To the design office,

We equip steel service centres. One of our customers wants to move coils between two halls without laying rails, so we need a battery-driven, driverless platform cart with coil saddles, worked by pendant or radio. We expect to take forty a year.

It carries 30 t as two coils of up to 15 t each, or one such coil on either saddle. The coils are 1.2 to 1.6 m in diameter and up to 2.0 m wide, and lie with their axes across the cart. The cart travels at 20 m/min, both ways, on painted concrete with slopes of up to 2%. It must drive loaded for four hours on one charge. The site's chargers give 60 A at 48 V through a 175 A two-pole plug with a pilot contact.

Space is tight. Over everything that sticks out, the cart may be 5.5 m long and 2.75 m wide, with its saddles no higher than 1.1 m. It must turn round inside a clear circle of 8.5 m. Floor joints and cable covers call for 50 mm of ground clearance. The workshop crane lifts 10 t and must be able to pick up the empty cart.

People walk in these halls. The cart must meet ISO 3691-4 and stop for a person who stands or lies anywhere across its leading end. A dead cart blocks the passage, so it must be possible to tow it without anyone crawling underneath. The air carries scale and dust.

You are a plate fabrication and machining shop. Forty a year will not carry press tools, and your fitters should be able to reach the battery, wheels and controls without stripping the cart.

Regards,
Project engineering

The designer's answer:

**Where the weight goes**

Two coils make 30 t. I allow 8 t for the cart, so 38 t stand on the floor. The front saddle stands at y = -1290 from the middle and the rear one at y = 1080, over the drive axle. They are 2370 mm apart, which leaves 770 between two 1.6 m coils.

Steering comes first, because it decides the wheels. A steered front axle with 45° of lock and a 2.9 m wheelbase sweeps a radius of about 5.4 m at the outer corner, and the circle allows 4.25. Four steered drive modules would do it, but with twice the motors and a steering drive at each. I choose two driven wheels on one line at y = 1080, steered by their difference in speed, and two free casters in front. The cart then turns about the middle of the drive axle, and its farthest corner sweeps 3.73 m.

The casters swivel at y = -1850, ahead of the front coil. Under that coil they would take all its weight and, when it travels alone, leave the drives no more grip than an empty cart has. With a trail of 250 mm they touch the floor at y = -1600 going forward and at -2100 in reverse. Moments about those lines give the loads. With both coils, each drive wheel bears about 106 kN forward and 119 kN in reverse. A caster bears at most 81 kN standing, whenever the front coil is aboard, and about 93 kN in a hard stop with both.

**Turning and pulling 38 t**

At 2% rolling resistance the cart asks 7.5 kN on the level. A 2% slope adds 7.5 kN and speeding up at 0.2 m/s² another 7.6, so 22.5 kN in all, or about 27 with the motors' own inertia. A 5.5 kW motor gives 35 N m at 1500 rpm. Through 105:1 at 90% that is 3300 N m, or 14.7 kN at a 450 mm wheel, and 29 kN for the pair. The speed is 1500/105 × π × 0.45 = 20.2 m/min. For 20 s the motors give 2.4 times as much, 7900 N m at each wheel, just inside the reducer's 8000 for starts.

The wheel's diameter is boxed in. The reducer reaches 160 mm below the axle, which leaves 65 mm to the floor; a 400 wheel would leave 40 and fail the clearance. Above, the tread runs 21 mm under its bracket.

The drive wheel is a cast steel core with a 20 mm polyurethane tread, 300 wide. It is pressed and keyed on a 42CrMo4 axle between two spherical roller bearings, each taking 60 kN of the wheel's load in reverse. At the outer shoulder the axle sees 60 kN × 91 mm on an 89.2 mm root, which is 78 MPa, reversing at every turn. So its ground shoulders get radiused undercuts. A torque arm holds the hollow-shaft reducer to a pin on the bracket, and the gearbox follows the axle without a coupling to align.

For the casters I weigh one wide wheel against several narrow ones. A wide tread must scrub when the caster swings round on the spot. Six rollers of 400 × 50 turn apart and scrub little. Each carries 13.5 kN standing. They run on sealed ball bearings on one fixed pin, and a bush that slides in one cheek lets the nut clamp the whole stack whatever the width of the welded fork.

**Holding a coil in a V**

Each saddle is two bolted wedges with 22° flanks and 12 mm rubber pads. A coil climbs out only at g × tan 22° = 4.0 m/s², well over any stop this cart can make. A steeper V would hold harder but stand higher. A 1.2 m coil touches the flank 225 mm from the V's middle and a 1.6 m one 300 mm, so the line of contact runs above the lower pad screws and above the holes through which the inner bolts are reached.

**A frame from flat plate**

With no press tools, nearly everything in the frame is laser-cut plate, welded, with sawn tube for the cage behind the skirts. Rolled beams come in fixed depths. Plate boxes let me fill exactly the 210 mm between deck top and flange underside. The worst bending comes in reverse with the front coil aboard: 136 kN on the casters, 0.81 m ahead of the coil, is 110 kN m. The two 220 × 15 lower flanges work 195 mm below the deck's middle and see 86 MPa with the webs ignored. By its yield of 235, S235 will do; brackets and forks are S355.

The four wheel pads are milled in one setting after the bed is welded and before the cage goes on, while the spindle still has room. There is no suspension. Springs would add height and parts at these loads, so the frame's twist and the treads must follow the floor.

**Stopping for people**

A scanner on the end beam sees overhanging things but passes over someone lying down. So a second one hangs upside down behind each lower end rail and looks out under the skirt at 89 mm. That plane cuts both a lying body and a standing leg. I estimate a stop from full speed on a 2% downgrade with worn brakes at 107 mm. Adding 100 for measuring error and 150 for a foot ahead of its leg gives 357, and I set the field to 400. With the front coil alone, though, only about 65 kN press on the braked wheels, and they may slide on dust. That stop must be worked out too, and the field lengthened to suit.

The corners also carry safety edges that give way by 70 mm. The brakes pull 2 × 70 × 105 / 0.225 = 65 kN at the treads, and I estimate a level stop at 67 mm, response included. Four stop buttons, the scanners and the edges all drop the contactors and the brakes through one safety controller.

**Power, cables and towing**

Loaded on the level, 7.5 kN at 0.33 m/s is 2.5 kW at the floor and about 70 A from the battery. Twenty-four 450 Ah lead-acid cells used to 80% last 5.1 hours. They sit low between the axles in a tray on track rollers, which rolls out through two doors. Gaps under the deck let charging gas out at the rear.

The heavy supply cores run in steel conduits of their own. Every motor and sensor stands on the frame, so no cable crosses a joint. The electronics share one gasketed steel box that opens in the rear face. For towing, a rod runs from each brake lever to a nut on the rear skirt; running both nuts in opens the brakes.

**Order of work**

Bed, milling, cage, lifting lugs, paint; then drive sets and casters, built on the bench and bolted on from below with eight M16 and two dowels each. Box, cables, battery, edges and doors follow, then skirts, and saddles last. The skirts are notched where hinges and edges stand, and come off without disturbing them.

**Against the brief**

- Payload, 2 × 15 t: the frame holds by yield; the axles' 78 MPa, doubled by the notch, stay under the 250 or so that tempered 42CrMo4 endures. Fatigue of the frame's welds isn't shown: it has to be worked out for the buyer's trips a day, and the flanges thickened if it fails. Casters, treads and floor contact are to be load-tested.
- Speed: met, 20.2 m/min. Slope: met, 15 kN asked at a steady speed and 29 given, 27 asked for a start and 70 given.
- Four hours: 5.1 by calculation with new cells, to be tested. Aged to 80% they last 4.1, and gears lose a larger share at part load. The sum needs the reducer's real loss, and the cells may have to grow.
- Charging: met, 48 V with a 175 A socket and pilot contact in front.
- Size over the safety edges: met, 4938 × 2458 mm of 5500 × 2750. Saddle pads: met, 956 mm high of 1100.
- Turning circle: met for space, 7.5 m. Grip is the weak spot: with the front coil alone I estimate 26 kN m to start turning against 33 available on a dry floor, and almost no margin on a slippery one. It has to be tried on dusty paint, and if the wheels slip, ballast must go over the drive axle, within the crane's 10 t.
- Ground clearance: met, 65 mm against 50.
- Mass: about 8 t by estimate, under the crane's 10 t. To be weighed. The four lifting lugs stand on the deck's corners, outside the saddles; under the deck's edge, the slings would bend round it. Each lug stands straight over a beam's outer web, so its pull doesn't bend the deck. If two lugs take the whole cart, each has 40 kN, and the web's 5 mm weld under the lug's 150 mm sees 53 MPa. The lift is to be tried, with a spreader that keeps the slings upright.
- Coil sizes: met, with saddles 2240 mm wide.
- Towing: met by calculation on the cart itself; its tow bar isn't in the model and is still to be drawn. The brakes open from outside, and each end beam has two lugs, 440 mm apart, for a V-shaped tow bar that comes with the cart. A single lug in the middle would be in the scanner's way. Starting on the slope asks 27 kN, and I put the drag of the gears at 3, the tenth that they lose at rated load. If one lug takes all 30 kN, it sees 40 MPa beside its eye. Behind each lug a deck rib runs the length of the cart and takes the pull.
- Service: met for reach. The battery rolls out through the doors, onto a trolley that must still be drawn, the controls lie behind the rear lid, and the wheels are reached with their skirts off.
- Dust: the bearings are sealed, the control box has a gasket and the motors are IP54, because IP44 would let fine dust in. Closed up they run hotter. Of their rated 29 kN the level asks 7.5 and the slope 15 at a steady speed, but whether they still give the full 5.5 kW has to be checked with their maker. To be tested.
- Pendant and radio: a socket and a receiver are fitted; the handsets are still to be chosen.
- ISO 3691-4: missed at the sides; the rest is to be tested. The low fields cover the whole leading end. No scanner sees the sides, so speed is limited in turns. The edges have only 3 mm in hand on the level and are overrun downhill, where the scanners must do the stopping. They must give way by more than the longest stop, which is 107 mm downhill or more if the wheels slide, and run the length of both sides, doors included; the brief leaves 146 mm a side for it. The piece across the doors must lift off, or it would jam them at their hinges. Still to be worked out are a section that neither sags nor folds at that reach, how the door piece is held and plugged in, and how the skirts come off behind it all.
- One coil on the rear saddle stands over the drive axle. With the saddle as far out as the front one, the coil would lie 210 mm behind the axle and take 31 kN m from the cart's 85. In a reverse emergency stop the casters would then lift at about 1.9 m/s²; the brakes give 1.5 and a 2% slope acts like 0.2 more. Over the axle the coil takes nothing, and the casters stay down to 1.9 × 85 / 54 = 3.0 m/s². This needs a test, and the load plate must say 15 t per saddle, because nothing senses an overload.
- On an uneven floor one wheel can run light, as there is no suspension. This stays open: the frame's twist must be worked out against the halls' flatness, which I have to ask of the buyer. If the frame is too stiff, the casters need a rocking beam.

**Not yet fit to walk beside**

The model that follows doesn't have the deeper edges along its sides. They hold up its release.

design.py (build123d, millimetres) builds the pieces and their assembly, and ends with product, the parts list, where each made piece names the folder of its shop programs. Its other words: bodies: what moves as one, the first standing still; joins: how the copies of a body hold; joints: a tree, each at 0 in the pose drawn; stops: copies that meet at the end of a range; couples: gears, screws, belts and cables; rolls: how it runs on the floor; cables: drawn only; order: each copy with the way it comes from, and how far; show: about six seconds of the product at work; along: threaded on before the wire is fixed; carries: the load of its use; yearly: how many are made in a year; spec: the ratings, loads, sizes and flows of such a product; drives: what moves each axis; tools: tool points with their payload; unit: two parts of one bought reducer or screw. Part 1 of 5:

FILE: design.py
"""Trackless coil transfer cart, 30 t: two driven wheels, two casters of six rollers, two padded V saddles.

x runs across the cart (+x is the door side), y along it (the front is at -y), z up from the floor.
"""
import math

from build123d import *


# Deck and main beams
DECK_L, DECK_W, DECK_Z, DECK_T = 4800, 2300, 740, 16
LEDGE_Z = 545
BODY_X, BODY_Y = 1135, 2375  # the faces that the skirts lie on
BAND_X = 1075
LUG_T, LUG_CROWN, LUG_Y, TOW_LUG_Z = 25, 22, 2285, 690  # lifting lugs stand on the deck over the beams' outer webs, tow lugs on the end plates above the scanners' view
LIFTING_LUG, TOW_LUG = (150, 72, 36, 34), (56, 64, 36, 26)  # length, reach, place of the eye, and its bore
SKIRT_T, SKIRT_Z, SEAM = 4, 110, 1
BOX_W, WEB_T, FLANGE_W, FLANGE_T = 140, 12, 220, 15  # plate box beams
END_FLANGE_W = 60
CROSS_T, CROSS_FLANGE_W = 15, 150
RIB_T, RIB_H, RIB_PITCH, RIB_PLAY = 12, 100, 440, 0.5
HEAVY_T, THICK_T, STATION_T = 25, 30, 40  # plates of the running gear
FACING = 3  # what is milled off a seat
VENT, VENT_XS = (100, 30), (-730, -500, 0, 500, 730)  # charging gas runs along under the deck and out at the rear
WEB_Z = DECK_Z - DECK_T
WEB_H = WEB_Z - LEDGE_Z
UNDER_Z = LEDGE_Z - FLANGE_T
INNER_X = BAND_X - BOX_W
FLANGE_X = BODY_X - FLANGE_W
END_Y = BODY_Y + SKIRT_T
SKIN_X = BODY_X + SKIRT_T
WEB_Y = END_Y - WEB_T
RIB_XS = [RIB_PITCH * k for k in (-1.5, -0.5, 0.5, 1.5)]

# Wheel stations
DRIVE_Y, FRONT_MARK_Y = 1080, -1280
CASTER_Y, DRIVE_X, CASTER_X, TRAIL = -1850, 850, 600, 250  # the casters stand ahead of the front coil, which so loads the drive wheels too
DRIVE_STATION, CASTER_STATION, BAY_Y, SADDLE_BEAM_Y = 320, 340, 440, -960
CROSS_YS = [CASTER_Y - CASTER_STATION, CASTER_Y + CASTER_STATION, SADDLE_BEAM_Y, -BAY_Y, BAY_Y, DRIVE_Y - DRIVE_STATION, DRIVE_Y + DRIVE_STATION]
PAD_H, PAD_TAP, TOOLING_HOLE = STATION_T - FACING, 24, 6
CASTER_PAD_Z, DRIVE_PAD_Z = UNDER_Z - 5, UNDER_Z - PAD_H  # the milled faces

# Conduits, DN40 pipe, with their runs (from y, to y)
CONDUIT_D, CONDUIT_WALL, CONDUIT_HOLE = 48.3, 3.2, 48.7
CONDUIT_SEAT = 4  # how deep a cross conduit lies in the ribs
CONDUIT_Z = WEB_Z - RIB_H - CONDUIT_D / 2 + CONDUIT_SEAT
SIGNAL_X, POWER_X = 865, 370
FRONT_RUN, SIGNAL_RUN, BATTERY_RUN, CHARGE_RUN = (-2220, -1400), (-1160, 1480), (330, 1690), (-2220, -330)
CROSS_RUN_L, CROSS_RUN_YS = 520, (1850, 1990)
RUNS = [(s * x, *run) for x, run in ((SIGNAL_X, FRONT_RUN), (SIGNAL_X, SIGNAL_RUN), (POWER_X, BATTERY_RUN)) for s in (1, -1)] + [(-POWER_X, *CHARGE_RUN)]

# Cage behind the skirts
TUBE, WIDE_TUBE, TUBE_WALL, TUBE_R = 40, 60, 6, 9
RAIL_ZS = (SKIRT_Z + TUBE / 2, UNDER_Z - TUBE / 2)
POST_YS = (-1700, 1460)
CORNER_SCREW, CORNER_SCREW_ZS = 22, (170, RAIL_ZS[1])

# Skirts and what they carry
CORNER_CAP = 72  # under each corner post, between the safety edges
SKIRT_SEAM_Y, SEAM_SCREW = 360, 12
HINGE_SIDE_SCREW_Y = 520  # the skirts are notched round hinges and safety edges, and come off by their own screws
SIDE_SCREW_YS, END_SCREW_XS = (880, 1380, 1880), (SEAM_SCREW, 570)
MARK_Z, MARK_W, MARK_TOP, MARK_STEP = 335, 400, 117, 58  # the wheel mark, cut through as a vent
MARK_R, MARK_ARC, MARK_EYE, MARK_BOX = 176, (100, 128), 78, (100, 44)
MARK_LINE, MARK_BRIDGE = 7, 14
STOP_Y, STOP_Z, CUP_FLANGE, CUP, CUP_DEPTH, CUP_SCREW = 2125, 322, 120, 84, 42, 52
SHEET_T, CORNER_GAP, WINDOW_PLAY = 2, 0.5, 2
BUTTON_HOLE = 22.5  # IEC 60947-5-1 mounting hole
PANEL_Y, PANEL_Z, PANEL_FLANGE, PANEL = 1855, 312, (620, 265), (560, 205)
PANEL_DEPTH, PANEL_TILT = 52, 20  # at the middle of the face, which leans back like a desk
PANEL_SCREWS = [(x, y) for x in (-250, 0, 250) for y in (-119, 119)]
PANEL_CHEEK, PANEL_PLAY = 140, 4
PANEL_SOCKET, PANEL_SOCKET_AT, PANEL_SOCKET_SCREW, PANEL_PLUG_L = (64, 36, 24), (-20, -120), 26, 40
DISPLAY_AT, DISPLAY, DISPLAY_CUT, DISPLAY_SCREEN = (-180, -10), (140, 104), (112, 84), (98, 62)
DISPLAY_SCREWS = [(x, y) for x in (-63, 63) for y in (-36, 36)]
SELECTORS, KEY_AT, PANEL_STOP_AT = [(-56, -10), (140, -10), (244, -10)], (10, -10), (70, -10)
PUSH_BUTTONS = [(198, 22), (198, -42)]
PANEL_DEVICES = [*SELECTORS, KEY_AT, PANEL_STOP_AT, *PUSH_BUTTONS]
BLOCK = (30, 40, 44)  # contact block behind a button
DOOR_Y, HINGE_ZS, HINGE_W, HINGE_H, HINGE_T, KNUCKLE, HINGE_PIN = 440, (145, 495), 42, 55, 4, 12, 6
HINGE_SCREW_X, HINGE_SCREW_YS = WIDE_TUBE / 2, (-15, 15)
DOOR_SWINGS = (174, 176)  # front and rear, until the handle nears the skirt
HANDLE_Y, HANDLE_Z, HANDLE_PITCH, HANDLE_D, HANDLE_H = 60, 315, 96, 10, 35
CATCH_Y, CATCH, CATCH_SCREW = 60, (20, 60, 14), 22
SOCKET_Y, SOCKET_Z, SOCKET_HOLE, SOCKET_SCREW = -575, 210, 28, 26
CHARGE_X, CHARGE_Z, CHARGE_WINDOW = -300, 280, (90, 70)
SHELF_W, SHELF_L, SHELF_LIP, SHELF_SCREW = 64, 110, 26, (18, 17)
PLUG, PLUG_Z, PLUG_SCREW = (56, 28, 80), -52, 14
SCANNER_Z, GUARD, GUARD_T, GUARD_R, GUARD_SCREW = 624, (70, 104, 66), 3, 20, 27
GUARD_WINDOW, GUARD_WINDOW_Y = (36, 46), 12
SCANNER, SCANNER_OUT, SCANNER_SCREW, HOOD = (60, 38, 60), 36, 20, (52, 46)
LOW_SCANNER_IN = 95  # a second scanner hangs upside down behind each lower end rail, and looks out under the skirt
HOLDER, HOLDER_R, HOLDER_FINGER = (160, 130), 5, 30  # its holder lies on the rail with two fingers
HOLDER_TAB, HOLDER_SCREW = (120, 34), 45  # the tab between them is screwed to the rail's inner face
SCANNER_PIN_L, SCANNER_PIN_PLAY = 8, 0.3  # two spring pins in the holder aim the scanner
GROMMET_AT, GROMMET_HOLE = (-80, 584), 26
AERIAL_AT, AERIAL_D, AERIAL_H = (300, 600), 60, 28  # on the rear plate
BUMPER_L, BUMPER_H, BUMPER_OUT, BUMPER_SCREW = 320, 40, SKIRT_T + 90, 70  # the tracks lie on the cage
BUMPER_WALL, BUMPER_FOOT, BUMPER_PIN, SPRING_PIN, BUMPER_LEAD, LEAD_HOLE = 4, 6, 90, 3, 140, 12
TRACK_H, TRACK_WALL, TRACK_MOUTH = 16, 3, 20

# Saddles: each V is two wedges; u runs from the V's middle, v up from the deck
SADDLE_YS = {-1: -1290, 1: DRIVE_Y}  # front and rear; a coil behind the drive axle would lighten the casters
SADDLE_W, SADDLE_U, SADDLE_H = 2240, 855, 205
SLOPE, SHOULDER_U, PAD_T = 22, 522, 12
BASE_T, BASE_U, BASE_LIP, WEDGE_T, WEDGE_RIB_T, TOE_U = 10, 60, 40, 15, 10, 95
WEDGE_RIB_XS = [RIB_PITCH * (k - 2.5) for k in range(6)]
SADDLE_BOLT_XS, ACCESS_D, ACCESS_S = (-1020, -340, 340, 1020), 80, 395
PAD_SCREWS = [(x, -s) for x in (-940, -280, 280, 940) for s in (45, 350)]
PAD_SINK = 22
PLUG_SLOT, PLUG_SLOT_US = (80, 10), (300, 650)  # plug welds from the base to the ribs
SIN, COS = math.sin(math.radians(SLOPE)), math.cos(math.radians(SLOPE))
SLOPE_L = (SADDLE_H - BASE_T - WEDGE_T * COS) / SIN
SHOULDER_START = SHOULDER_U + WEDGE_T * SIN
SADDLE_BOLT_US = (round(SHOULDER_U - ACCESS_S * COS), SADDLE_U + BASE_LIP / 2)

# Drive wheel set; lengths along the axle count outward from the wheel's middle
WHEEL_D, WHEEL_W, TREAD, DRAFT = 450, 300, 20, 1.5
WHEEL_WALLS = (28, 30, 12)  # rim, disc, and the fillet between them
RIM_STEP, TREAD_EDGE = 10, 6
HUB_D, HUB_L, WHEEL_SEAT = 170, 180, 100
DISC_HOLE, DISC_HOLES = 25, 6
SLIP = 0.03  # comes off the shaft of a slip fit
GRIP = 0.04  # interference of a press fit in steel
WHEEL_GRIP = 0.08  # H7/s6, for a hub that turns under its load
SQUEEZE = 0.6  # interference of rubber
BEARING = (90, 160, 40)  # 22218
HUB_SEAL, COVER_SEAL = (110, 140, 12), (90, 110, 12)
CHEEK_IN, CHEEK_R, CHEEK_BORE, CHEEK_DROP = 165, 150, 200, 110
CHEEK_OUT = CHEEK_IN + HEAVY_T
BRACKET, DRIVE_PAD, DRIVE_SEAT = (430, 660), (460, 760), 680
DRIVE_PAD_HOLES = [(x, y) for x in (-180, 0, 180) for y in (-360, 360)]
TIE_Y, TIE_H, TIE_T = 205, 120, 15
BRACKET_BOLTS = [(x, y) for x in (-120, -40, 40, 120) for y in (-285, 285)]
DOWEL, DOWEL_L, DOWEL_SINK, DOWEL_DEPTH, DOWEL_HOLE, DOWEL_SLOT = 12, 40, 13, 24, 12.1, 18
BRACKET_DOWELS = [(0, -245), (0, 245)]
NOSE, SEAL_FLOOR, BEARING_IN, HOUSING_D, HOUSING_T, HOUSING_PCD, NOSE_BORE = 140, 143, 160, 280, 20, 244, 126
BEARING_OUT = BEARING_IN + BEARING[2]
HOUSING_FACE = CHEEK_OUT + HOUSING_T
COVER_D, COVER_T, COVER_BOSS, COVER_H, COVER_ROOM, COVER_PCD, NIPPLE_R = 205, 12, 156, 18, 146, 182, 62
COVER_TAP, FLOAT, END_PLAY = 16, 2, 0.2  # the inner bearing floats both ways; a ring locates the outer one
BEARING_FLOOR = BEARING_IN - FLOAT
AXLE_IN, AXLE_OUT, REDUCER_SEAT, AXLE_TAP = -580, 218, 80, 36
RELIEF_W, RELIEF_DEPTH = 5, 1.6
WIDE_UNDERCUT, UNDERCUT, RUN_OUT = (2.5, 0.4, 5), (1.2, 0.4, 4), 15  # DIN 509 E at the axle's ground shoulders: radius, depth, width
WHEEL_KEY, REDUCER_KEY, MOTOR_KEY = (28, 16, 160, 10), (22, 14, 250, 9), (10, 8, 63, 5)  # DIN 6885: b, h, l, t1
KEY_TOP_PLAY = 0.4
LOCKNUT, CASTER_NUT = (90, 120, 18), (60, 80, 14)  # KMK18, KMK12
END_WASHER, WASHER_PILOT, SLEEVE_COLLAR = (100, 12), 4, (105, 8)
AXLE_Z = WHEEL_D / 2
BRACKET_T = HEAVY_T - FACING
BRACKET_Z = DRIVE_PAD_Z - BRACKET_T

# Gear motor
REDUCER_AT, REDUCER_HUB, REDUCER_W, REDUCER_R, REDUCER_BOSS, REDUCER_NOSE = -425, 320, 300, 160, 160, 330
OUTPUT_D, GEAR_D, INPUT_D, RATIO = 110, 270, 60, 105
ARM_T, ARM_PCD, ARM_R, ARM_EYE_R, ARM_PIN, BUSH = 15, 220, 135, 55, (190, -255), (40, 70, 50)
ANCHOR_D, ANCHOR_SPIGOT, ANCHOR_TAP, BUSH_WASHER, SADDLE_WASHER = 60, (25, 20), 26, (13.5, 44, 4), (17, 30, 3)
ARM_AT = REDUCER_AT + REDUCER_W / 2
BUSH_AT = ARM_AT + (ARM_T - BUSH[2]) / 2
MOTOR_FLANGE, MOTOR_FLANGE_T, MOTOR_PCD, MOTOR_SPIGOT, MOTOR_SHAFT = 300, 16, 265, 230, (38, 80)  # IEC 60072 FF265
MOTOR_D, MOTOR_L, ARMATURE_D, TERMINAL_X, TERMINAL_ZS = 220, 400, 132, 160, (190, 230)
BRAKE_D, BRAKE_L, BRAKE_PCD, BRAKE_SEAT = 190, 70, 170, 30
ENCODER_D, ENCODER_L, ENCODER_PCD, ENCODER_SEAT = 58, 36, 72, 12
MOTOR_X = DRIVE_X + REDUCER_AT
MOTOR_Y = DRIVE_Y + REDUCER_NOSE

# Brake release for towing: a straight rod from each brake's lever to a nut on the rear skirt
LEVER_R, LEVER_W, LEVER_T = 200, 24, 7.8
CLEVIS, CLEVIS_SLOT, CLEVIS_L, CLEVIS_PIN = 16, (8.1, 16), (10, 32), 8  # DIN 71752 G8x16; lengths count from the pin
CLIP = (6, 12, 0.7)  # DIN 6799 6
ROD_L, ROD_IN, ROD_PLAY, ROD_WASHER = 510, 15, 1, (8.4, 16, 1.6)  # while the cart is in use, the nut stands off its washer
LEVER_Z = BRAKE_L - LEVER_W / 2
RELEASE_X, RELEASE_Y = MOTOR_X + LEVER_R, MOTOR_Y + MOTOR_L + LEVER_Z

# Casters
ROLLER_D, ROLLER_W, ROLLER_EDGE, ROLLER_HUB, ROLLER_WAIST, ROLLER_WALLS = 400, 50, 3, 140, 80, (22, 18, 8)
ROLLER_CAST_D = ROLLER_D + 2 * FACING  # the rim is machined all round
ROLLERS = 6  # flat treads bear on their whole width; narrow ones that turn apart scrub little when the caster swings
RACE, RACE_IN, SPACER_D, CLAMP_D = (65, 100, 18), 5, 78, 80  # 6013-2RS
RACE_SEAT = RACE[1] - GRIP  # P7, for a ring that turns under its load
SLEW_OUT, SLEW_BALLS, SLEW_IN, SLEW_H, RING_H, SLEW_PCDS, SLEW_BOLTS = 486, 414, 342, 56, 47, (368, 460), 24
RING_SINK, PILOT_PLAY = (20, 13), 0.1
CASTER_TOP, CASTER_TOP_HOLE, CASTER_PAD_HOLE, CASTER_PAD_RING, CASTER_RIB_X = (590, 520), 400, 300, 390, 190
CASTER_TOP_T = THICK_T - 2  # faced on its back
CASTER_BOLTS = [(x, y) for x in (-265, 265) for y in (-215, -110, 110, 215)]
CASTER_DOWELS = [(-265, 0), (265, 0)]
FORK_W, FORK_LAND, FORK_DROP, FORK_R, DRAIN_PCD = 430, 15, 80, 75, 280
TOOLING_HOLES = [(-90, 60), (0, 100), (-330, 160), (-70, 170)]
PIN_HEAD, PIN_THREAD, BUSH_PROUD = (80, 12), 19, 2
RACE_OUT = RACE_IN + RACE[2]
ROLLER_PITCH = 2 * (RACE_OUT + RACE_IN)
ROLLER_XS = [ROLLER_PITCH * (k - (ROLLERS - 1) / 2) for k in range(ROLLERS)]
FORK_IN = ROLLERS * ROLLER_PITCH / 2 + RACE_IN
FORK_OUT = FORK_IN + HEAVY_T
PIN_END = FORK_OUT + BUSH_PROUD + PIN_THREAD
FORK_T = THICK_T - FACING
SLEW_Z = CASTER_PAD_Z - CASTER_TOP_T + FACING - SLEW_H
FORK_Z = SLEW_Z - FORK_T
ROLLER_Z = ROLLER_D / 2

# Battery
CELL, CELL_GAP, CELL_COLUMNS, CELL_ROWS, POLE_Y, POLE_H = (158, 190, 300), 1, 6, 4, 55, 16
TRAY_X, TRAY_Z, TRAY_T, TRAY_H, TRAY_PLAY = 250, 130, 6, 362, 3
TRAY = (CELL_COLUMNS * (CELL[0] + CELL_GAP) + 2 * TRAY_T + 2, CELL_ROWS * (CELL[1] + CELL_GAP) + 2 * TRAY_T + 2)
LIFT_HOLE, LIFT_Y, LIFT_DROP, TRAY_HOLE, TRAY_HOLE_Z = 35, 280, 38, 34, 462
LAST_POLE_Y = (CELL_ROWS - 1) / 2 * (CELL[1] + CELL_GAP) + POLE_Y
TRAY_HOLE_YS = (LAST_POLE_Y, -205, -LAST_POLE_Y)  # plus, minus, charging minus
TOP_RIM, TOP_SCREW_X, TOP_SCREW_DROP, TOP_SLOT, TOP_SLOTS = 32, 400, 16, (120, 8), (CELL[0] + CELL_GAP, 95, CELL_COLUMNS, 7)  # the cover
ANGLE, ANGLE_T, BATTERY_RAIL_L, HANGER_PITCH, RAIL_TOP = 80, 10, 1700, 590, 125
BATTERY_RAIL_Y = TRAY[1] / 2 + TRAY_PLAY + ANGLE_T
TRAY_AXLE, TRACK_ROLLER, ROLLER_STUD = (60, 690, 50), (52, 24), (20, 40)  # KR52
STUD_THREAD, STUD_SEAT, STUD_PLAY = 17, 24, 0.02  # only the stud's end is threaded; its h7 shank lies in an H7 seat
TRAY_AXLE_X, TRACK_ROLLER_Z = (TRAY[0] + TRAY_AXLE[0]) / 2, RAIL_TOP + TRACK_ROLLER[0] / 2
NOSE_L, NOSE_TAPER, NOSE_T = 100, 20, 10  # leads the tray in between the rails
EYE, EYE_SHANK = (63, 35), 27  # DIN 580 M16
CHOCK, CHOCK_PLAY = (60, 44), 0.5
CHOCK_XS = (TRAY_AXLE_X + (TRACK_ROLLER[0] + CHOCK[0]) / 2 + CHOCK_PLAY, (BATTERY_RAIL_L - CHOCK[0]) / 2)  # at the rollers, and at the rails' ends
CHOCK_Y = BATTERY_RAIL_Y - ANGLE_T - 1 - CHOCK[1] / 2
SWITCH_PLATE, SWITCH_PLATE_T, SWITCH_Z = (720, 140), 8, 310
CONNECTOR, CONNECTOR_SCREW, CONNECTOR_PLUG_L, POLE_PITCH = (70, 108, 33), 25, 76, 34
CONNECTOR_ATS = [(-150, 0), (-260, 0)]  # traction and charging
ISOLATOR_AT, FUSE_AT, CHARGE_FUSE_AT = (70, 0), (260, 0), (-40, 0)
ISOLATOR_STUD, FUSE_STUD_X, CHARGE_STUD_Y, BOOT = (22, 32), 55, 28, (28, 20)

# Control box, which opens in the rear face; places on its mounting plate are as seen from behind the cart
BOX_Z, BOX, BOX_DEPTH, BOX_RIM, LID_T = 320, (1030, 322), 180, 30, 3
BOX_Y = BODY_Y + WINDOW_PLAY - BOX_DEPTH
BOX_INSIDE = (BOX[0] - 2 * SHEET_T, BOX[1] - 2 * SHEET_T)
BOX_BOLTS = [(x, y) for x in (-485, 485) for y in (-120, 120)]
BOX_SEAL, SPANNER_HOLE = (8.7, 14, 1), 24  # the bolts bear on the box's wall through bonded seals
PLATE_STUDS, PLATE_STUD = [(x, y / 2) for x, y in BOX_BOLTS], (6, 20)
LID, LID_EDGE, LID_COLUMNS = (BOX_INSIDE[0] + 2 * BOX_RIM, BOX_INSIDE[1] + 2 * BOX_RIM), 10, 6
LID_X, LID_Y = LID[0] / 2 - LID_EDGE, LID[1] / 2 - LID_EDGE
LID_SCREWS = [(LID_X * (2 * k / (LID_COLUMNS - 1) - 1), y) for k in range(LID_COLUMNS) for y in (-LID_Y, LID_Y)] + [(-LID_X, 0), (LID_X, 0)]
BOX_FLANGE_T, LID_STANDOFF, GASKET = 4, (7.1, 8), (12, 6)  # the lid stops on the standoffs, with its foam squeezed from 6 to 4
LID_Z = BOX_DEPTH + LID_STANDOFF[1]
BOX_HANGER, BOX_HANGER_T = 60, 8
MOUNT, MOUNT_T, GLAND_Y, GLAND_PLAY = (1010, 310), 8, 120, 0.5  # each gland seals on the box's wall, and is screwed into the plate
FOOT = 5  # the mounting flange of a bought unit
# (width, height, depth, screw places)
CONTROLLER = (165, 210, 80, [(x, y) for x in (-72, 72) for y in (-97, 97)])
CONTACTOR = (70, 100, 85, [(0, -42), (0, 42)])
CONTROL_FUSE = (30, 80, 36, [(0, -33), (0, 33)])
RESISTOR = (30, 80, 18, [(0, -33), (0, 33)])
CONVERTER = (70, 120, 42, [(0, -52), (0, 52)])
PLC = (120, 110, 62, [(-48, -47), (48, 47)])
RADIO = (70, 120, 45, [(0, -52), (0, 52)])
SAFETY = (160, 110, 100, [(-68, -47), (68, 47)])
TERMINALS = (40, 110, 45, [(0, -47), (0, 47)])
ISOLATOR = (90, 120, 50, [(-32, -52), (32, 52)])
FUSE = (170, 70, 36, [(-70, -27), (70, 27)])
CHARGE_FUSE = (50, 120, 36, [(0, -52), (0, 52)])
CONTROLLER_ATS, CONTACTOR_ATS = [(-375, -48), (-200, -48)], [(0, -14), (-75, -14)]  # controllers: left wheel, right wheel
CONTROL_FUSE_AT, RESISTOR_AT, CONVERTER_AT, PLC_AT, RADIO_AT = (18, -112), (-75, -112), (78, -92), (180, -92), (282, -92)
TERMINALS_AT, SAFETY_AT = (262, 28), (370, 28)
STUD_XS, STUD_Y, STUD_H, CONTACTOR_STUD = (60, 20, -20, -60), 51, 12, (18, 14)  # a controller's plus, minus and motor studs
BOARD, BOARD_T, BOARD_AT, STANDOFF = (190, 100), 1.6, (140, 26), 10
BOARD_SCREWS = [(x, y) for x in (-90, 0, 90) for y in (-45, 45)]
PLUG_XS, PLUG_Y, PLUG_H = [-76, -56, -36, -16, 16, 36, 56, 76], 42, 12  # places of the board's plugs, on both long edges
GLAND_PITCH, GLAND_ROWS = 27, (GLAND_Y - 14, GLAND_Y + 14)
SUPPLY_GLANDS = [(CONTACTOR_ATS[0][0] + CONTACTOR_STUD[0], GLAND_Y), (CONTROLLER_ATS[1][0] + STUD_XS[1] + 5, GLAND_Y)]
MOTOR_GLANDS = [[(cx + x, GLAND_Y) for x in STUD_XS[2:]] for cx, _ in CONTROLLER_ATS]
ENCODER_GLANDS = [(cx + 80, GLAND_Y) for cx, _ in CONTROLLER_ATS]
BOARD_GLANDS = [(BOARD_AT[0] + GLAND_PITCH * (k - 3), GLAND_ROWS[0]) for k in range(7)]
SAFETY_GLANDS = [(SAFETY_AT[0] + GLAND_PITCH * (k - 2.5), y) for y in GLAND_ROWS for k in range(6)]
LOW_SCANNER_GLANDS = [(x, -y) for x, y in SAFETY_GLANDS[4:6]]
AERIAL_GLAND, HARNESS_GLAND = (BOARD_GLANDS[-1][0], GLAND_ROWS[1]), (TERMINALS_AT[0], GLAND_Y)
POWER_GLANDS = [*MOTOR_GLANDS[0], *MOTOR_GLANDS[1], HARNESS_GLAND]
SIGNAL_GLANDS = [*BOARD_GLANDS, *SAFETY_GLANDS, *ENCODER_GLANDS, AERIAL_GLAND, *LOW_SCANNER_GLANDS]
GLANDS = [(SUPPLY_GLANDS, 32), (POWER_GLANDS, 25), (SIGNAL_GLANDS, 16)]

# Beacons: two flash through the eyes of the front wheel marks, two stand through the rear skirt
ALARM_D, ALARM_H, ALARM_PCD, ALARM_PLATE, ALARM_PLATE_T, REAR_ALARM_X = 86, 100, 106, 140, 10, 800
SIDE_ALARM_X, REAR_ALARM_Y = BODY_X - WINDOW_PLAY - ALARM_H, BODY_Y - END_FLANGE_W + ALARM_PLATE_T

# Grease points above the beacons: those in front, behind the marks' windows, feed the slewing rings, and the rear ones the inner wheel bearings
GREASE_AT, GREASE_THREAD, GREASE_TAIL, GREASE_HOLE = (0, MARK_TOP - MARK_BOX[1] / 2), 12, 26, 30
HOSE_D, FITTING_L, ELBOW_H = 6, 18, 9

# Fasteners; those of the running gear are class 10.9, and all are set with thread locker
CLEAR = {3: 3.4, 4: 4.5, 5: 5.5, 6: 6.6, 8: 9, 12: 13.5, 16: 18, 20: 22}
PITCH = {3: 0.5, 4: 0.7, 5: 0.8, 6: 1, 8: 1.25, 12: 1.75, 16: 2, 20: 2.5}
FINE = 1.5  # pitch of the threads of glands, studs and panel devices
HEX_HEAD = {8: (13, 5.3), 12: (18, 7.5), 16: (24, 10), 20: (30, 12.5)}
CAP_HEAD = {3: (5.5, 2.5), 4: (7, 3), 5: (8.5, 4), 8: (13, 6), 12: (18, 10)}
BUTTON_HEAD = {4: (7.6, 2.2, 2.5), 5: (9.5, 2.75, 3), 6: (10.5, 3.3, 4)}
NUT = {5: (8, 4.7), 6: (10, 5.2), 8: (13, 6.8)}
THIN_NUT_H, NYLON_RING = 4, (12.2, 9.2)  # M8
DRILL_POINT = 0.3  # height of a 118 degree point over the diameter

ON = (Align.CENTER, Align.CENTER, Align.MIN)
UNDER = (Align.CENTER, Align.CENTER, Align.MAX)
CUT = Mode.SUBTRACT
SIDES = (1, -1)  # door side, panel side
ENDS = (-1, 1)  # front, rear


def polar(r, angle):
    return r * math.cos(math.radians(angle)), r * math.sin(math.radians(angle))


def ring_of(pcd, count, start=0):
    return [polar(pcd / 2, start + 360 * k / count) for k in range(count)]


def shifted(points, at):
    return [(x + at[0], y + at[1]) for x, y in points]


def tangent(point, r, way):
    """Where a line from the point touches a circle about the origin."""
    return polar(r, math.degrees(math.atan2(point[1], point[0]) + way * math.acos(r / math.hypot(*point))))


def holes(points, d):
    """Through holes along z in the piece that is being built."""
    with Locations(*points):
        Hole(d / 2)


def boss(d, z0, z1, points=((0, 0),), mode=Mode.ADD):
    """Round bosses or pockets from z0 to z1 in the piece that is being built."""
    with Locations(*[(x, y, z0) for x, y in points]):
        Cylinder(d / 2, z1 - z0, align=ON, mode=mode)


def dowelled(blank, points, t):
    """A plate that goes on two dowels: a round hole locates it, and a slot that points at the hole clocks it."""
    hole, slot = points
    with BuildPart() as piece:
        add(blank)
        with Locations((*hole, t)):
            CounterSinkHole(DOWEL_HOLE / 2, DOWEL_SINK / 2, counter_sink_angle=90)
        with BuildSketch():
            with Locations(slot):
                SlotOverall(DOWEL_SLOT, DOWEL_HOLE, rotation=math.degrees(math.atan2(slot[1], slot[0])))
        extrude(amount=t, mode=CUT)
    return piece.part


def blind_thread(d, depth, pitch=None):
    """Half section of a blind tapped hole that runs down from z = 0, with its drilled run-out."""
    pitch = pitch or PITCH[d]
    core, floor = (d - pitch) / 2, -depth - 3 * pitch
    return [(0, 0), (d / 2, 0), (d / 2, -depth), (core, -depth), (core, floor), (0, floor - 2 * core * DRILL_POINT)]


def broken(corners):
    """An outline whose corners may carry a third number, the size of their chamfer."""
    points = []
    for k, corner in enumerate(corners):
        here = Vector(*corner[:2])
        if len(corner) == 2:
            points.append(corner)
            continue
        for other in (corners[k - 1], corners[(k + 1) % len(corners)]):
            step = here + (Vector(*other[:2]) - here).normalized() * corner[2]
            points.append((step.X, step.Y))
    return points


def half_section(corners):
    """The sketch of a round piece, from (radius, z) corners."""
    with BuildSketch(Plane.XZ) as section:
        Polygon(*broken(corners), align=None)
    return section.sketch


def turned(corners):
    with BuildPart() as piece:
        revolve(half_section(corners), Axis.Z)
    return piece.part


def sleeve_section(bore, d, length, edge=0.5):
    return [(bore / 2, 0, edge), (d / 2, 0, edge), (d / 2, length, edge), (bore / 2, length, edge)]


def plate(w, h, t, corner=0, drilled=()):
    """A rectangular plate on z = 0; drilled lists (places, diameter)."""
    with BuildPart() as piece:
        with BuildSketch():
            RectangleRounded(w, h, corner) if corner else Rectangle(w, h)
        extrude(amount=t)
        for points, d in drilled:
            holes(points, d)
    return piece.part


def folded_section(points, t, r):
    """The section of a folded sheet: a strip t thick along its centre line, with inside radius r."""
    with BuildSketch() as section:
        with BuildLine():
            FilletPolyline(*points, radius=r + t / 2)
        trace(line_width=t)
    return section.sketch


def folded_tray(w, h, depth, t):
    """A tray folded from sheet, bottom on z = 0, with inside radii of one thickness."""
    x, y = (w - t) / 2, (h - t) / 2
    lengthwise = Plane.XZ * folded_section([(-x, depth), (-x, t / 2), (x, t / 2), (x, depth)], t, t)
    crosswise = Plane.YZ * folded_section([(-y, depth), (-y, t / 2), (y, t / 2), (y, depth)], t, t)
    with BuildPart() as piece:
        extrude(lengthwise, amount=h / 2 - 2 * t, both=True)
        extrude(crosswise, amount=w / 2 - 2 * t, both=True)
        with Locations((0, y, 2 * t), (0, -y, 2 * t)):  # the long walls reach on and close the corners
            Box(w - 2 * CORNER_GAP, t, depth - 2 * t, align=ON)
    return piece.part


def square_tube(w, h, length, top_holes=(), lead_xs=()):
    """Hollow section along x; top_holes are (x, y, thread) in its +z wall, and leads pass both walls at lead_xs."""
    with BuildPart() as piece:
        with BuildSketch(Plane.YZ):
            RectangleRounded(w, h, TUBE_R)
            RectangleRounded(w - 2 * TUBE_WALL, h - 2 * TUBE_WALL, TUBE_R - TUBE_WALL, mode=CUT)
        extrude(amount=length / 2, both=True)
        for x, y, d in top_holes:
            boss(d, 0, h, [(x, y)], CUT)
        for x in lead_xs:
            holes([(x, 0)], LEAD_HOLE)
    return piece.part


def angle_bar(leg, t, length, points, d):
    """Equal angle along x with its corner on the axis, and holes through the leg that lies along y."""
    with BuildPart() as piece:
        with BuildSketch(Plane.YZ):
            Polygon((0, 0), (leg, 0), (leg, t), (t, t), (t, leg), (0, leg), align=None)
        extrude(amount=length / 2, both=True)
        holes(points, d)
    return piece.part


# Frame

DECK_TAPS = [(x, SADDLE_YS[e] + way * u) for e in ENDS for way in (1, -1) for u in SADDLE_BOLT_US for x in SADDLE_BOLT_XS]
CATCH_TAPS = [((FLANGE_W - CATCH[0]) / 2, s * CATCH_Y + k * CATCH_SCREW) for s in SIDES for k in (-1, 1)]
BAND_Z = LEDGE_Z + WEB_H / 2
GUARD_SCREWS = [(k * GUARD_SCREW, GUARD_WINDOW_Y) for k in (-1, 1)]
GUARD_TAPS = shifted(GUARD_SCREWS, (0, SCANNER_Z - BAND_Z))
AERIAL_TAP = (AERIAL_AT[0], AERIAL_AT[1] - BAND_Z)
ALARM_SCREWS = ring_of(ALARM_PCD, 3, 90)
BUMPER_Y, BUMPER_X = BODY_Y - BUMPER_L / 2, BODY_X - BUMPER_L / 2
RAIL_END_Y, RAIL_END_X, RAIL_START = BODY_Y - WIDE_TUBE, BODY_X - WIDE_TUBE, DOOR_Y + WIDE_TUBE
DOOR_RAIL_Y = (RAIL_END_Y + RAIL_START) / 2
SIDE_TAPS = [*SIDE_SCREW_YS, BUMPER_Y - BUMPER_SCREW, BUMPER_Y + BUMPER_SCREW]
SIDE_RAIL_TAPS = [(s * y, 0, 6) for s in SIDES for y in (SKIRT_SEAM_Y - SEAM_SCREW, SKIRT_SEAM_Y + SEAM_SCREW, *SIDE_TAPS)]
DOOR_RAIL_TAPS = [(y - DOOR_RAIL_Y, 0, 6) for y in (HINGE_SIDE_SCREW_Y, *SIDE_TAPS)]
END_RAIL_TAPS = [(s * x, 0, 6) for s in SIDES for x in (*END_SCREW_XS, BUMPER_X - BUMPER_SCREW, BUMPER_X + BUMPER_SCREW)]
HOLDER_TAPS = [(s * HOLDER_SCREW, 0) for s in SIDES]
SIDE_LEAD_Y, END_LEAD_X = BUMPER_Y - BUMPER_LEAD, BUMPER_X - BUMPER_LEAD
SIDE_RAIL_LEADS, DOOR_RAIL_LEADS, END_RAIL_LEADS = [-SIDE_LEAD_Y, SIDE_LEAD_Y], [SIDE_LEAD_Y - DOOR_RAIL_Y], [-END_LEAD_X, END_LEAD_X]
CAGE_H, CAGE_Z = UNDER_Z - SKIRT_Z, (UNDER_Z + SKIRT_Z) / 2
DOOR_POST_TAPS = [(z + y - CAGE_Z, 0, 5) for z in HINGE_ZS for y in HINGE_SCREW_YS]
CORNER_TAPS = [(z - CAGE_Z, WIDE_TUBE / 2 - CORNER_SCREW) for z in CORNER_SCREW_ZS]
CASTER_PAD_HOLES = ring_of((CASTER_PAD_HOLE + CASTER_PAD_RING) / 2, 4, 45)
HANGER_L = UNDER_Z - RAIL_TOP + ANGLE_T
BATTERY_RAIL_TAPS = [(s * x, BATTERY_RAIL_Y - CHOCK_Y) for s in SIDES for x in CHOCK_XS]
BOX_HANGER_L = WEB_Z - BOX_Z + BOX[1] / 2
BOX_HANGER_TAPS = [(y + BOX_Z - WEB_Z + BOX_HANGER_L / 2, BOX_HANGER / 2) for _, y in BOX_BOLTS[:2]]


def make_deck():
    return plate(DECK_W, DECK_L, DECK_T, drilled=[(DECK_TAPS, 16)])


def make_beam_web():
    return plate(2 * WEB_Y, WEB_H, WEB_T)


def make_beam_flange():
    return plate(FLANGE_W, 2 * BODY_Y, FLANGE_T)


def make_door_flange():
    return plate(FLANGE_W, 2 * BODY_Y, FLANGE_T, drilled=[(CATCH_TAPS, 4)])


def make_diaphragm():
    with BuildPart() as piece:
        with BuildSketch() as outline:
            Rectangle(BOX_W - 2 * WEB_T, WEB_H)
            chamfer(outline.vertices(), 15)  # clears the long welds and vents the box
        extrude(amount=WEB_T)
    return piece.part


def vented_web(length, t):
    """A web across the cart, with gaps under the deck."""
    with BuildPart() as piece:
        with BuildSketch():
            Rectangle(length, WEB_H)
            with Locations(*[(x, WEB_H / 2) for x in VENT_XS]):
                RectangleRounded(VENT[0], 2 * VENT[1], 15, mode=CUT)
        extrude(amount=t)
    return piece.part


def make_cross_web():
    with BuildPart() as piece:
        add(vented_web(2 * INNER_X, CROSS_T))
        with Locations(*[(x, (WEB_H - RIB_H) / 2) for x in RIB_XS]):
            Box(RIB_T + RIB_PLAY, RIB_H, CROSS_T, align=ON, mode=CUT)
        holes([(s * x, CONDUIT_Z - BAND_Z) for s in SIDES for x in (SIGNAL_X, POWER_X)], CONDUIT_HOLE)
    return piece.part


def make_cross_flange():
    return plate(2 * FLANGE_X, CROSS_FLANGE_W, FLANGE_T)


def make_deck_rib():
    with BuildPart() as piece:
        with BuildSketch():
            Rectangle(2 * WEB_Y, RIB_H)
            with Locations(*[(y, CONDUIT_Z - WEB_Z + RIB_H / 2) for y in CROSS_RUN_YS]):
                Circle(CONDUIT_HOLE / 2, mode=CUT)
        extrude(amount=RIB_T)
    return piece.part


def make_end_plate():
    return plate(2 * BAND_X, WEB_H, WEB_T, drilled=[(GUARD_TAPS, 5), (shifted([GROMMET_AT], (0, -BAND_Z)), GROMMET_HOLE)])


def make_rear_plate():
    with BuildPart() as piece:
        add(vented_web(2 * BAND_X, WEB_T))
        holes(GUARD_TAPS, 5)
        holes(shifted([GROMMET_AT], (0, -BAND_Z)), GROMMET_HOLE)
        holes([AERIAL_TAP], 16)
    return piece.part


def make_end_flange():
    return plate(2 * FLANGE_X, END_FLANGE_W, FLANGE_T)


def lug(length, reach, eye, bore):
    """x = 0 is the edge that is welded on."""
    y, end = length / 2, reach - LUG_CROWN
    with BuildPart() as piece:
        with BuildSketch():
            with BuildLine():
                Polyline((end, y), (0, y), (0, -y), (end, -y))
                ThreePointArc((end, -y), (reach, 0), (end, y))
            make_face()
        extrude(amount=LUG_T)
        holes([(eye, 0)], bore)
    return piece.part


def make_lifting_lug():
    return lug(*LIFTING_LUG)


def make_tow_lug():
    return lug(*TOW_LUG)


def wheel_pad(outline, raw, tooling, bolts, dowels):
    """Its seat z = 0 looks down and is milled once the bed is welded, before the cage goes on; raw is what the cutter leaves standing."""
    tap = turned([(r, -z) for r, z in blind_thread(16, PAD_TAP)])
    seat = turned([(0, 0), (DOWEL_SINK / 2, 0), (DOWEL / 2, (DOWEL_SINK - DOWEL) / 2), (DOWEL / 2, DOWEL_DEPTH), (0, DOWEL_DEPTH + DOWEL * DRILL_POINT)])
    with BuildPart() as piece:
        extrude(outline, amount=PAD_H)
        extrude(raw, amount=-FACING)
        holes(tooling, TOOLING_HOLE)
        with Locations(*bolts):
            add(tap, mode=CUT)
        with Locations(*dowels):
            add(seat, mode=CUT)
    return piece.part


def make_drive_pad():
    with BuildSketch() as outline:
        RectangleRounded(*DRIVE_PAD, 20)
    with BuildSketch() as ends:
        add(outline.sketch)
        Rectangle(DRIVE_PAD[0], DRIVE_SEAT, mode=CUT)
    return wheel_pad(outline.sketch, ends.sketch, DRIVE_PAD_HOLES, BRACKET_BOLTS, BRACKET_DOWELS)


def make_caster_pad():
    with BuildSketch() as outline:
        Rectangle(2 * (FLANGE_X - CASTER_X), 2 * CASTER_STATION - CROSS_FLANGE_W)
        Circle(CASTER_PAD_HOLE / 2, mode=CUT)
    with BuildSketch() as ring:
        Circle(CASTER_PAD_RING / 2)
        Circle(CASTER_PAD_HOLE / 2, mode=CUT)
    return wheel_pad(outline.sketch, ring.sketch, CASTER_PAD_HOLES, CASTER_BOLTS, CASTER_DOWELS)


def make_caster_rib():
    return plate(2 * CASTER_STATION - CROSS_T, WEB_Z - CASTER_PAD_Z - PAD_H, CROSS_T)


def make_alarm_plate():
    """It hangs from a flange; the origin is the beacon's middle."""
    with BuildPart() as piece:
        with BuildSketch():
            with Locations((0, -ALARM_PLATE / 2)):
                Rectangle(ALARM_PLATE, UNDER_Z - MARK_Z + ALARM_PLATE / 2, align=(Align.CENTER, Align.MIN))
        extrude(amount=ALARM_PLATE_T)
        holes(ALARM_SCREWS, 5)
        holes([(0, 0)], 16)
        holes([GREASE_AT], GREASE_THREAD)
    return piece.part


def conduit(length):
    return turned([(CONDUIT_D / 2 - CONDUIT_WALL, 0), (CONDUIT_D / 2, 0), (CONDUIT_D / 2, length), (CONDUIT_D / 2 - CONDUIT_WALL, length)])


def make_front_conduit():
    return conduit(FRONT_RUN[1] - FRONT_RUN[0])


def make_signal_conduit():
    return conduit(SIGNAL_RUN[1] - SIGNAL_RUN[0])


def make_charge_conduit():
    return conduit(CHARGE_RUN[1] - CHARGE_RUN[0])


def make_power_conduit():
    return conduit(BATTERY_RUN[1] - BATTERY_RUN[0])


def make_cross_conduit():
    return conduit(CROSS_RUN_L)


def make_conduit_bush():
    r = CONDUIT_D / 2 - CONDUIT_WALL
    return turned([(r - 2, -12), (r + SQUEEZE / 2, -12, 1), (r + SQUEEZE / 2, 0), (CONDUIT_D / 2, 0), (CONDUIT_D / 2, 4, 1), (r - 2, 4, 2)])


def make_side_rail():
    return square_tube(TUBE, TUBE, 2 * RAIL_END_Y, SIDE_RAIL_TAPS, SIDE_RAIL_LEADS)


def make_door_rail():
    return square_tube(TUBE, TUBE, RAIL_END_Y - RAIL_START, DOOR_RAIL_TAPS, DOOR_RAIL_LEADS)


def make_end_rail():
    with BuildPart() as piece:
        add(square_tube(TUBE, TUBE, 2 * RAIL_END_X, END_RAIL_TAPS, END_RAIL_LEADS))
        boss(6, -TUBE, 0, HOLDER_TAPS, CUT)
    return piece.part


def make_post():
    return square_tube(TUBE, TUBE, CAGE_H - 2 * TUBE)


def make_door_post():
    return square_tube(WIDE_TUBE, TUBE, CAGE_H, DOOR_POST_TAPS)


def make_corner_post():
    with BuildPart() as piece:
        add(square_tube(WIDE_TUBE, WIDE_TUBE, CAGE_H, [(x, out, 6) for x, out in CORNER_TAPS]))
        with Locations(*[Location((x, 0, out), (-90, 0, 0)) for x, out in CORNER_TAPS]):
            Cylinder(3, WIDE_TUBE, align=ON, mode=CUT)
    return piece.part


def make_corner_cap():
    return plate(CORNER_CAP, CORNER_CAP, SKIRT_T, 2, [([(0, 0)], TOOLING_HOLE)])  # the hole drains the post


def make_battery_hanger():
    return square_tube(TUBE, TUBE, HANGER_L)


def make_battery_rail():
    return angle_bar(ANGLE, ANGLE_T, BATTERY_RAIL_L, BATTERY_RAIL_TAPS, 12)


def make_box_hanger():
    return angle_bar(BOX_HANGER, BOX_HANGER_T, BOX_HANGER_L, BOX_HANGER_TAPS, 8)


# Saddles


def make_wedge_base():
    inner, outer = SADDLE_BOLT_US
    with BuildPart() as piece:
        with BuildSketch():
            with Locations((0, BASE_U)):
                Rectangle(SADDLE_W, SADDLE_U + BASE_LIP - BASE_U, align=(Align.CENTER, Align.MIN))
            with Locations(*[(x, outer + BASE_LIP / 2) for x in SADDLE_BOLT_XS]):
                SlotCenterToCenter(BASE_LIP, CLEAR[16], rotation=90, mode=CUT)
            with Locations(*[(x, u) for x in WEDGE_RIB_XS[1:-1] for u in PLUG_SLOT_US]):
                SlotOverall(*PLUG_SLOT, rotation=90, mode=CUT)
        extrude(amount=BASE_T)
        holes([(x, inner) for x in SADDLE_BOLT_XS], CLEAR[16])
    return piece.part


def make_wedge_wall():
    return plate(SADDLE_W, SADDLE_H - BASE_T - WEDGE_T, WEDGE_T)


def make_wedge_shoulder():
    return plate(SADDLE_W, SADDLE_U - SHOULDER_START, WEDGE_T)


def make_wedge_rib():
    top = SADDLE_H - WEDGE_T
    knee = SHOULDER_U + WEDGE_T * math.tan(math.radians(SLOPE / 2))
    with BuildPart() as piece:
        with BuildSketch():
            Polygon((TOE_U, BASE_T), (SADDLE_U - WEDGE_T, BASE_T), (SADDLE_U - WEDGE_T, top), (knee, top), (TOE_U, top - (knee - TOE_U) * SIN / COS), align=None)
        extrude(amount=WEDGE_RIB_T)
    return piece.part


SLOPE_SCREWS = shifted(PAD_SCREWS, (0, SLOPE_L / 2))
ACCESS_HOLES = [(x, SLOPE_L / 2 - ACCESS_S) for x in SADDLE_BOLT_XS]


def make_wedge_slope():
    return plate(SADDLE_W, SLOPE_L, WEDGE_T, drilled=[(ACCESS_HOLES, ACCESS_D), (SLOPE_SCREWS, 8)])


def make_slope_pad():
    with BuildPart() as piece:
        add(plate(SADDLE_W, SLOPE_L, PAD_T, drilled=[(ACCESS_HOLES, ACCESS_D)]))
        with Locations(*[(x, y, PAD_T) for x, y in SLOPE_SCREWS]):  # the heads lie below the face that the coil rests on
            CounterSinkHole(CLEAR[8] / 2, PAD_SINK / 2, counter_sink_angle=90)
    return piece.part

# Skirts: x is the cart's y on the sides and the cart's x on the front, y is the height


def wheel_mark():
    """A wheel in its bracket, as a stencil with bridges."""
    shoulder = MARK_TOP - MARK_STEP
    with BuildSketch() as mark:
        for inset, mode in ((0, Mode.ADD), (MARK_LINE, CUT)):
            with BuildSketch(mode=mode):
                r, x = MARK_R - inset, MARK_W / 2 - inset
                Circle(r)
                split(bisect_by=Plane.XZ, keep=Keep.TOP)
                Polygon((-r, 0), (r, 0), (r, shoulder - 16 + inset / 2), (x, shoulder + inset / 2), (x, MARK_TOP - inset), (-x, MARK_TOP - inset), (-x, shoulder + inset / 2), (-r, shoulder - 16 + inset / 2), align=None)
        with Locations((0, MARK_TOP)):
            Rectangle(MARK_BOX[0] + 2 * MARK_BRIDGE, 4 * MARK_LINE, mode=CUT)
        with Locations((0, MARK_BRIDGE)):
            Rectangle(MARK_W, MARK_BRIDGE, mode=CUT)
        with PolarLocations(MARK_R, 2, -130, 80, endpoint=True):
            Rectangle(4 * MARK_LINE, MARK_BRIDGE, mode=CUT)
        with BuildSketch():
            Circle(MARK_ARC[1])
            Circle(MARK_ARC[0], mode=CUT)
            Polygon((0, -MARK_ARC[0] / 2), (MARK_R, MARK_ARC[0] / 3), (MARK_R, MARK_R), (-MARK_R, MARK_R), (-MARK_R, MARK_ARC[0] / 3), align=None, mode=CUT)
            Rectangle(MARK_BRIDGE, 2 * MARK_R, mode=CUT)
        Circle(MARK_EYE / 2)
        with Locations((0, MARK_TOP - MARK_BOX[1] / 2)):
            Rectangle(*MARK_BOX)
    return mark.sketch


def skirt(x0, x1, screws, marks=(), windows=(), drilled=(), top=LEDGE_Z, notches=()):
    """notches are (x, x, z, z): the skirt lifts off past what stands in them."""
    mark = wheel_mark() if marks else None
    with BuildPart() as piece:
        with BuildSketch():
            with Locations((x0, SKIRT_Z)):
                Rectangle(x1 - x0, top - SKIRT_Z, align=(Align.MIN, Align.MIN))
            for x in marks:
                with Locations((x, MARK_Z)):
                    add(mark, mode=CUT)
            for at, (w, h) in windows:
                with Locations(at):
                    RectangleRounded(w, h, 3, mode=CUT)
            for xa, xb, za, zb in notches:
                with Locations(((xa + xb) / 2, (za + zb) / 2)):
                    Rectangle(abs(xb - xa), zb - za, mode=CUT)
        extrude(amount=SKIRT_T)
        for points, d in [(screws, CLEAR[6]), *drilled]:
            within = [p for p in points if x0 < p[0] < x1]
            if within:
                holes(within, d)
    return piece.part


def skirt_screws(places, corner):
    return [(s * p, z) for s in SIDES for p in places for z in RAIL_ZS] + [(s * (corner - CORNER_SCREW), z) for s in SIDES for z in CORNER_SCREW_ZS]


def edge_notch(way, corner):
    return way * (corner - BUMPER_L - SEAM), way * (corner + SKIRT_T), 0, RAIL_ZS[0] + BUMPER_H / 2 + SEAM


def hinge_notches(e):
    (low, high), reach = HINGE_ZS, HINGE_H / 2 + SEAM
    return [(e * DOOR_Y, e * (DOOR_Y + HINGE_W + SEAM), *span) for span in ((0, low + reach), (high - reach, high + reach))]


DOOR_SIDE_SCREWS = skirt_screws((HINGE_SIDE_SCREW_Y, *SIDE_SCREW_YS), BODY_Y)
PANEL_SIDE_SCREWS = skirt_screws((SKIRT_SEAM_Y - SEAM_SCREW, SKIRT_SEAM_Y + SEAM_SCREW, *SIDE_SCREW_YS), BODY_Y)
END_SCREWS = skirt_screws(END_SCREW_XS, BODY_X)
REAR_SCREWS = skirt_screws(END_SCREW_XS[1:], BODY_X)
CUP_SCREWS = [(x, y) for x in (-CUP_SCREW, CUP_SCREW) for y in (-CUP_SCREW, CUP_SCREW)]
CUP_WINDOW = (CUP + 2 * WINDOW_PLAY, CUP + 2 * WINDOW_PLAY)
CUP_TAPS = {e: shifted(CUP_SCREWS, (e * STOP_Y, STOP_Z)) for e in ENDS}
PANEL_TAPS = shifted(PANEL_SCREWS, (PANEL_Y, PANEL_Z))
SOCKET_TAPS = [(SOCKET_Y, SOCKET_Z + k * SOCKET_SCREW) for k in (-1, 1)]
SHELF_Z = CHARGE_Z - CHARGE_WINDOW[1] / 2 + 3 * SHEET_T + 1
SHELF_TAPS = [(CHARGE_X + k * SHELF_SCREW[0], SHELF_Z - SHELF_SCREW[1]) for k in (-1, 1)]


def make_front_door_skirt():
    drilled = [(CUP_TAPS[-1] + SOCKET_TAPS, 4), ([(SOCKET_Y, SOCKET_Z)], SOCKET_HOLE)]
    return skirt(-END_Y, -DOOR_Y - SEAM, DOOR_SIDE_SCREWS, [FRONT_MARK_Y], [((-STOP_Y, STOP_Z), CUP_WINDOW)], drilled, notches=[edge_notch(-1, BODY_Y), *hinge_notches(-1)])


def make_rear_door_skirt():
    return skirt(DOOR_Y + SEAM, END_Y, DOOR_SIDE_SCREWS, [DRIVE_Y], [((STOP_Y, STOP_Z), CUP_WINDOW)], [(CUP_TAPS[1], 4)], notches=[edge_notch(1, BODY_Y), *hinge_notches(1)])


def make_front_skirt():
    return skirt(-END_Y, -SKIRT_SEAM_Y - SEAM, PANEL_SIDE_SCREWS, [FRONT_MARK_Y], [((-STOP_Y, STOP_Z), CUP_WINDOW)], [(CUP_TAPS[-1], 4)], notches=[edge_notch(-1, BODY_Y)])


def make_middle_skirt():
    return skirt(-SKIRT_SEAM_Y + SEAM, SKIRT_SEAM_Y - SEAM, PANEL_SIDE_SCREWS)


def make_panel_skirt():
    window = ((PANEL_Y, PANEL_Z), (PANEL[0] + 2 * PANEL_PLAY, PANEL[1] + 2 * WINDOW_PLAY))
    return skirt(SKIRT_SEAM_Y + SEAM, END_Y, PANEL_SIDE_SCREWS, [DRIVE_Y], [window], [(PANEL_TAPS, 4)], notches=[edge_notch(1, BODY_Y)])


def make_end_skirt():
    return skirt(SEAM, BODY_X, END_SCREWS, top=LEDGE_Z - SEAM, notches=[edge_notch(1, BODY_X)])


def make_rear_skirt():
    """One on each side of the control box's lid"""
    drilled = [([(REAR_ALARM_X, MARK_Z)], ALARM_D + 2 * WINDOW_PLAY), (shifted([GREASE_AT], (REAR_ALARM_X, MARK_Z)), GREASE_HOLE), ([(RELEASE_X, AXLE_Z)], CLEAR[8])]
    return skirt(LID[0] / 2 + WINDOW_PLAY, BODY_X, REAR_SCREWS, drilled=drilled, top=LEDGE_Z - SEAM, notches=[edge_notch(1, BODY_X)])


def make_charge_skirt():
    return skirt(-BODY_X, -SEAM, END_SCREWS, windows=[((CHARGE_X, CHARGE_Z), CHARGE_WINDOW)], drilled=[(SHELF_TAPS, 4)], top=LEDGE_Z - SEAM, notches=[edge_notch(-1, BODY_X)])


HANDLE_SCREWS = [(HANDLE_Y, HANDLE_Z + k * HANDLE_PITCH / 2) for k in (-1, 1)]


def make_door():
    hinge_holes = [(DOOR_Y - HINGE_SCREW_X, z + y) for z in HINGE_ZS for y in HINGE_SCREW_YS]
    return skirt(SEAM, DOOR_Y - 2 * SEAM, [], drilled=[(hinge_holes, CLEAR[5]), (HANDLE_SCREWS, CLEAR[4])])


def make_hinge_pad():
    """It lies on the door post under a hinge's leaf, flush with the skirt; the origin is on the hinge's line."""
    with BuildPart() as piece:
        with Locations((SEAM, 0)):
            Box(HINGE_W - SEAM, HINGE_H, SKIRT_T, align=(Align.MIN, Align.CENTER, Align.MIN))
        holes([(HINGE_SCREW_X, y) for y in HINGE_SCREW_YS], CLEAR[5])
    return piece.part


def hinge_half(way, knuckles):
    """One leaf of a surface hinge; its axis runs along y."""
    with BuildPart() as piece:
        with Locations((way * (HINGE_W + KNUCKLE / 2 + 1) / 2, 0)):
            Box(HINGE_W - KNUCKLE / 2 - 1, HINGE_H, HINGE_T, align=ON)
        fillet(piece.edges().filter_by(Axis.Z).group_by(Axis.X)[-1 if way > 0 else 0], 6)
        for y, length in knuckles:
            with BuildSketch(Plane.XZ.offset(-y)):
                with Locations((0, KNUCKLE / 2 + 0.5)):
                    Circle(KNUCKLE / 2)
                Polygon((0, 1), (way * KNUCKLE, 0), (way * KNUCKLE, HINGE_T), (0, KNUCKLE / 2), align=None)
            extrude(amount=length / 2, both=True)
        holes([(way * HINGE_SCREW_X, y) for y in HINGE_SCREW_YS], CLEAR[5])
        with Locations(Location((0, 0, KNUCKLE / 2 + 0.5), (90, 0, 0))):
            Cylinder(HINGE_PIN / 2 + 0.05 * (way < 0), HINGE_H, mode=Mode.ADD if way > 0 else CUT)
    return piece.part


def make_hinge_leaf():
    return hinge_half(1, [(s * 3 * HINGE_H / 8, HINGE_H / 4) for s in SIDES])


def make_hinge_wing():
    return hinge_half(-1, [(0, HINGE_H / 2 - 0.2)])


def make_handle():
    y, top = HANDLE_PITCH / 2, HANDLE_H - HANDLE_D / 2
    with BuildPart() as piece:
        with BuildLine():
            FilletPolyline((0, -y, 0), (0, -y, top), (0, y, top), (0, y, 0), radius=12)
        with BuildSketch():
            with Locations((0, -y)):
                Circle(HANDLE_D / 2)
        sweep()
        boss(4, 0, 12, [(0, -y), (0, y)], CUT)
    return piece.part


def make_door_catch():
    return plate(*CATCH, drilled=[([(0, -CATCH_SCREW), (0, CATCH_SCREW)], CLEAR[4])])


BUMPER_NOSE = BUMPER_OUT - BUMPER_H / 2
BUMPER_PIN_Z = TRACK_H - TRACK_WALL - BUMPER_FOOT / 2
BUMPER_PINS = [Location((k * BUMPER_PIN, -BUMPER_H / 2, BUMPER_PIN_Z), (90, 0, 0)) for k in (-1, 1)]  # driven in from below, through track and foot


def track_outline():
    y, lip = BUMPER_H / 2, TRACK_H - TRACK_WALL
    half = [(y, 0), (y, TRACK_H), (TRACK_MOUTH / 2, TRACK_H), (TRACK_MOUTH / 2, lip), (y - TRACK_WALL, lip), (y - TRACK_WALL, TRACK_WALL)]
    return half + [(-a, b) for a, b in reversed(half)]


def make_bumper_track():
    with BuildPart() as piece:
        with BuildSketch(Plane.YZ):
            Polygon(*track_outline(), align=None)
        extrude(amount=BUMPER_L / 2, both=True)
        holes([(-BUMPER_SCREW, 0), (BUMPER_SCREW, 0)], CLEAR[6])
        boss(LEAD_HOLE, 0, TRACK_WALL, [(-BUMPER_LEAD, 0), (BUMPER_LEAD, 0)], CUT)
        with Locations(*BUMPER_PINS):
            Cylinder(SPRING_PIN / 2, BUMPER_H, align=UNDER, mode=CUT)
    return piece.part
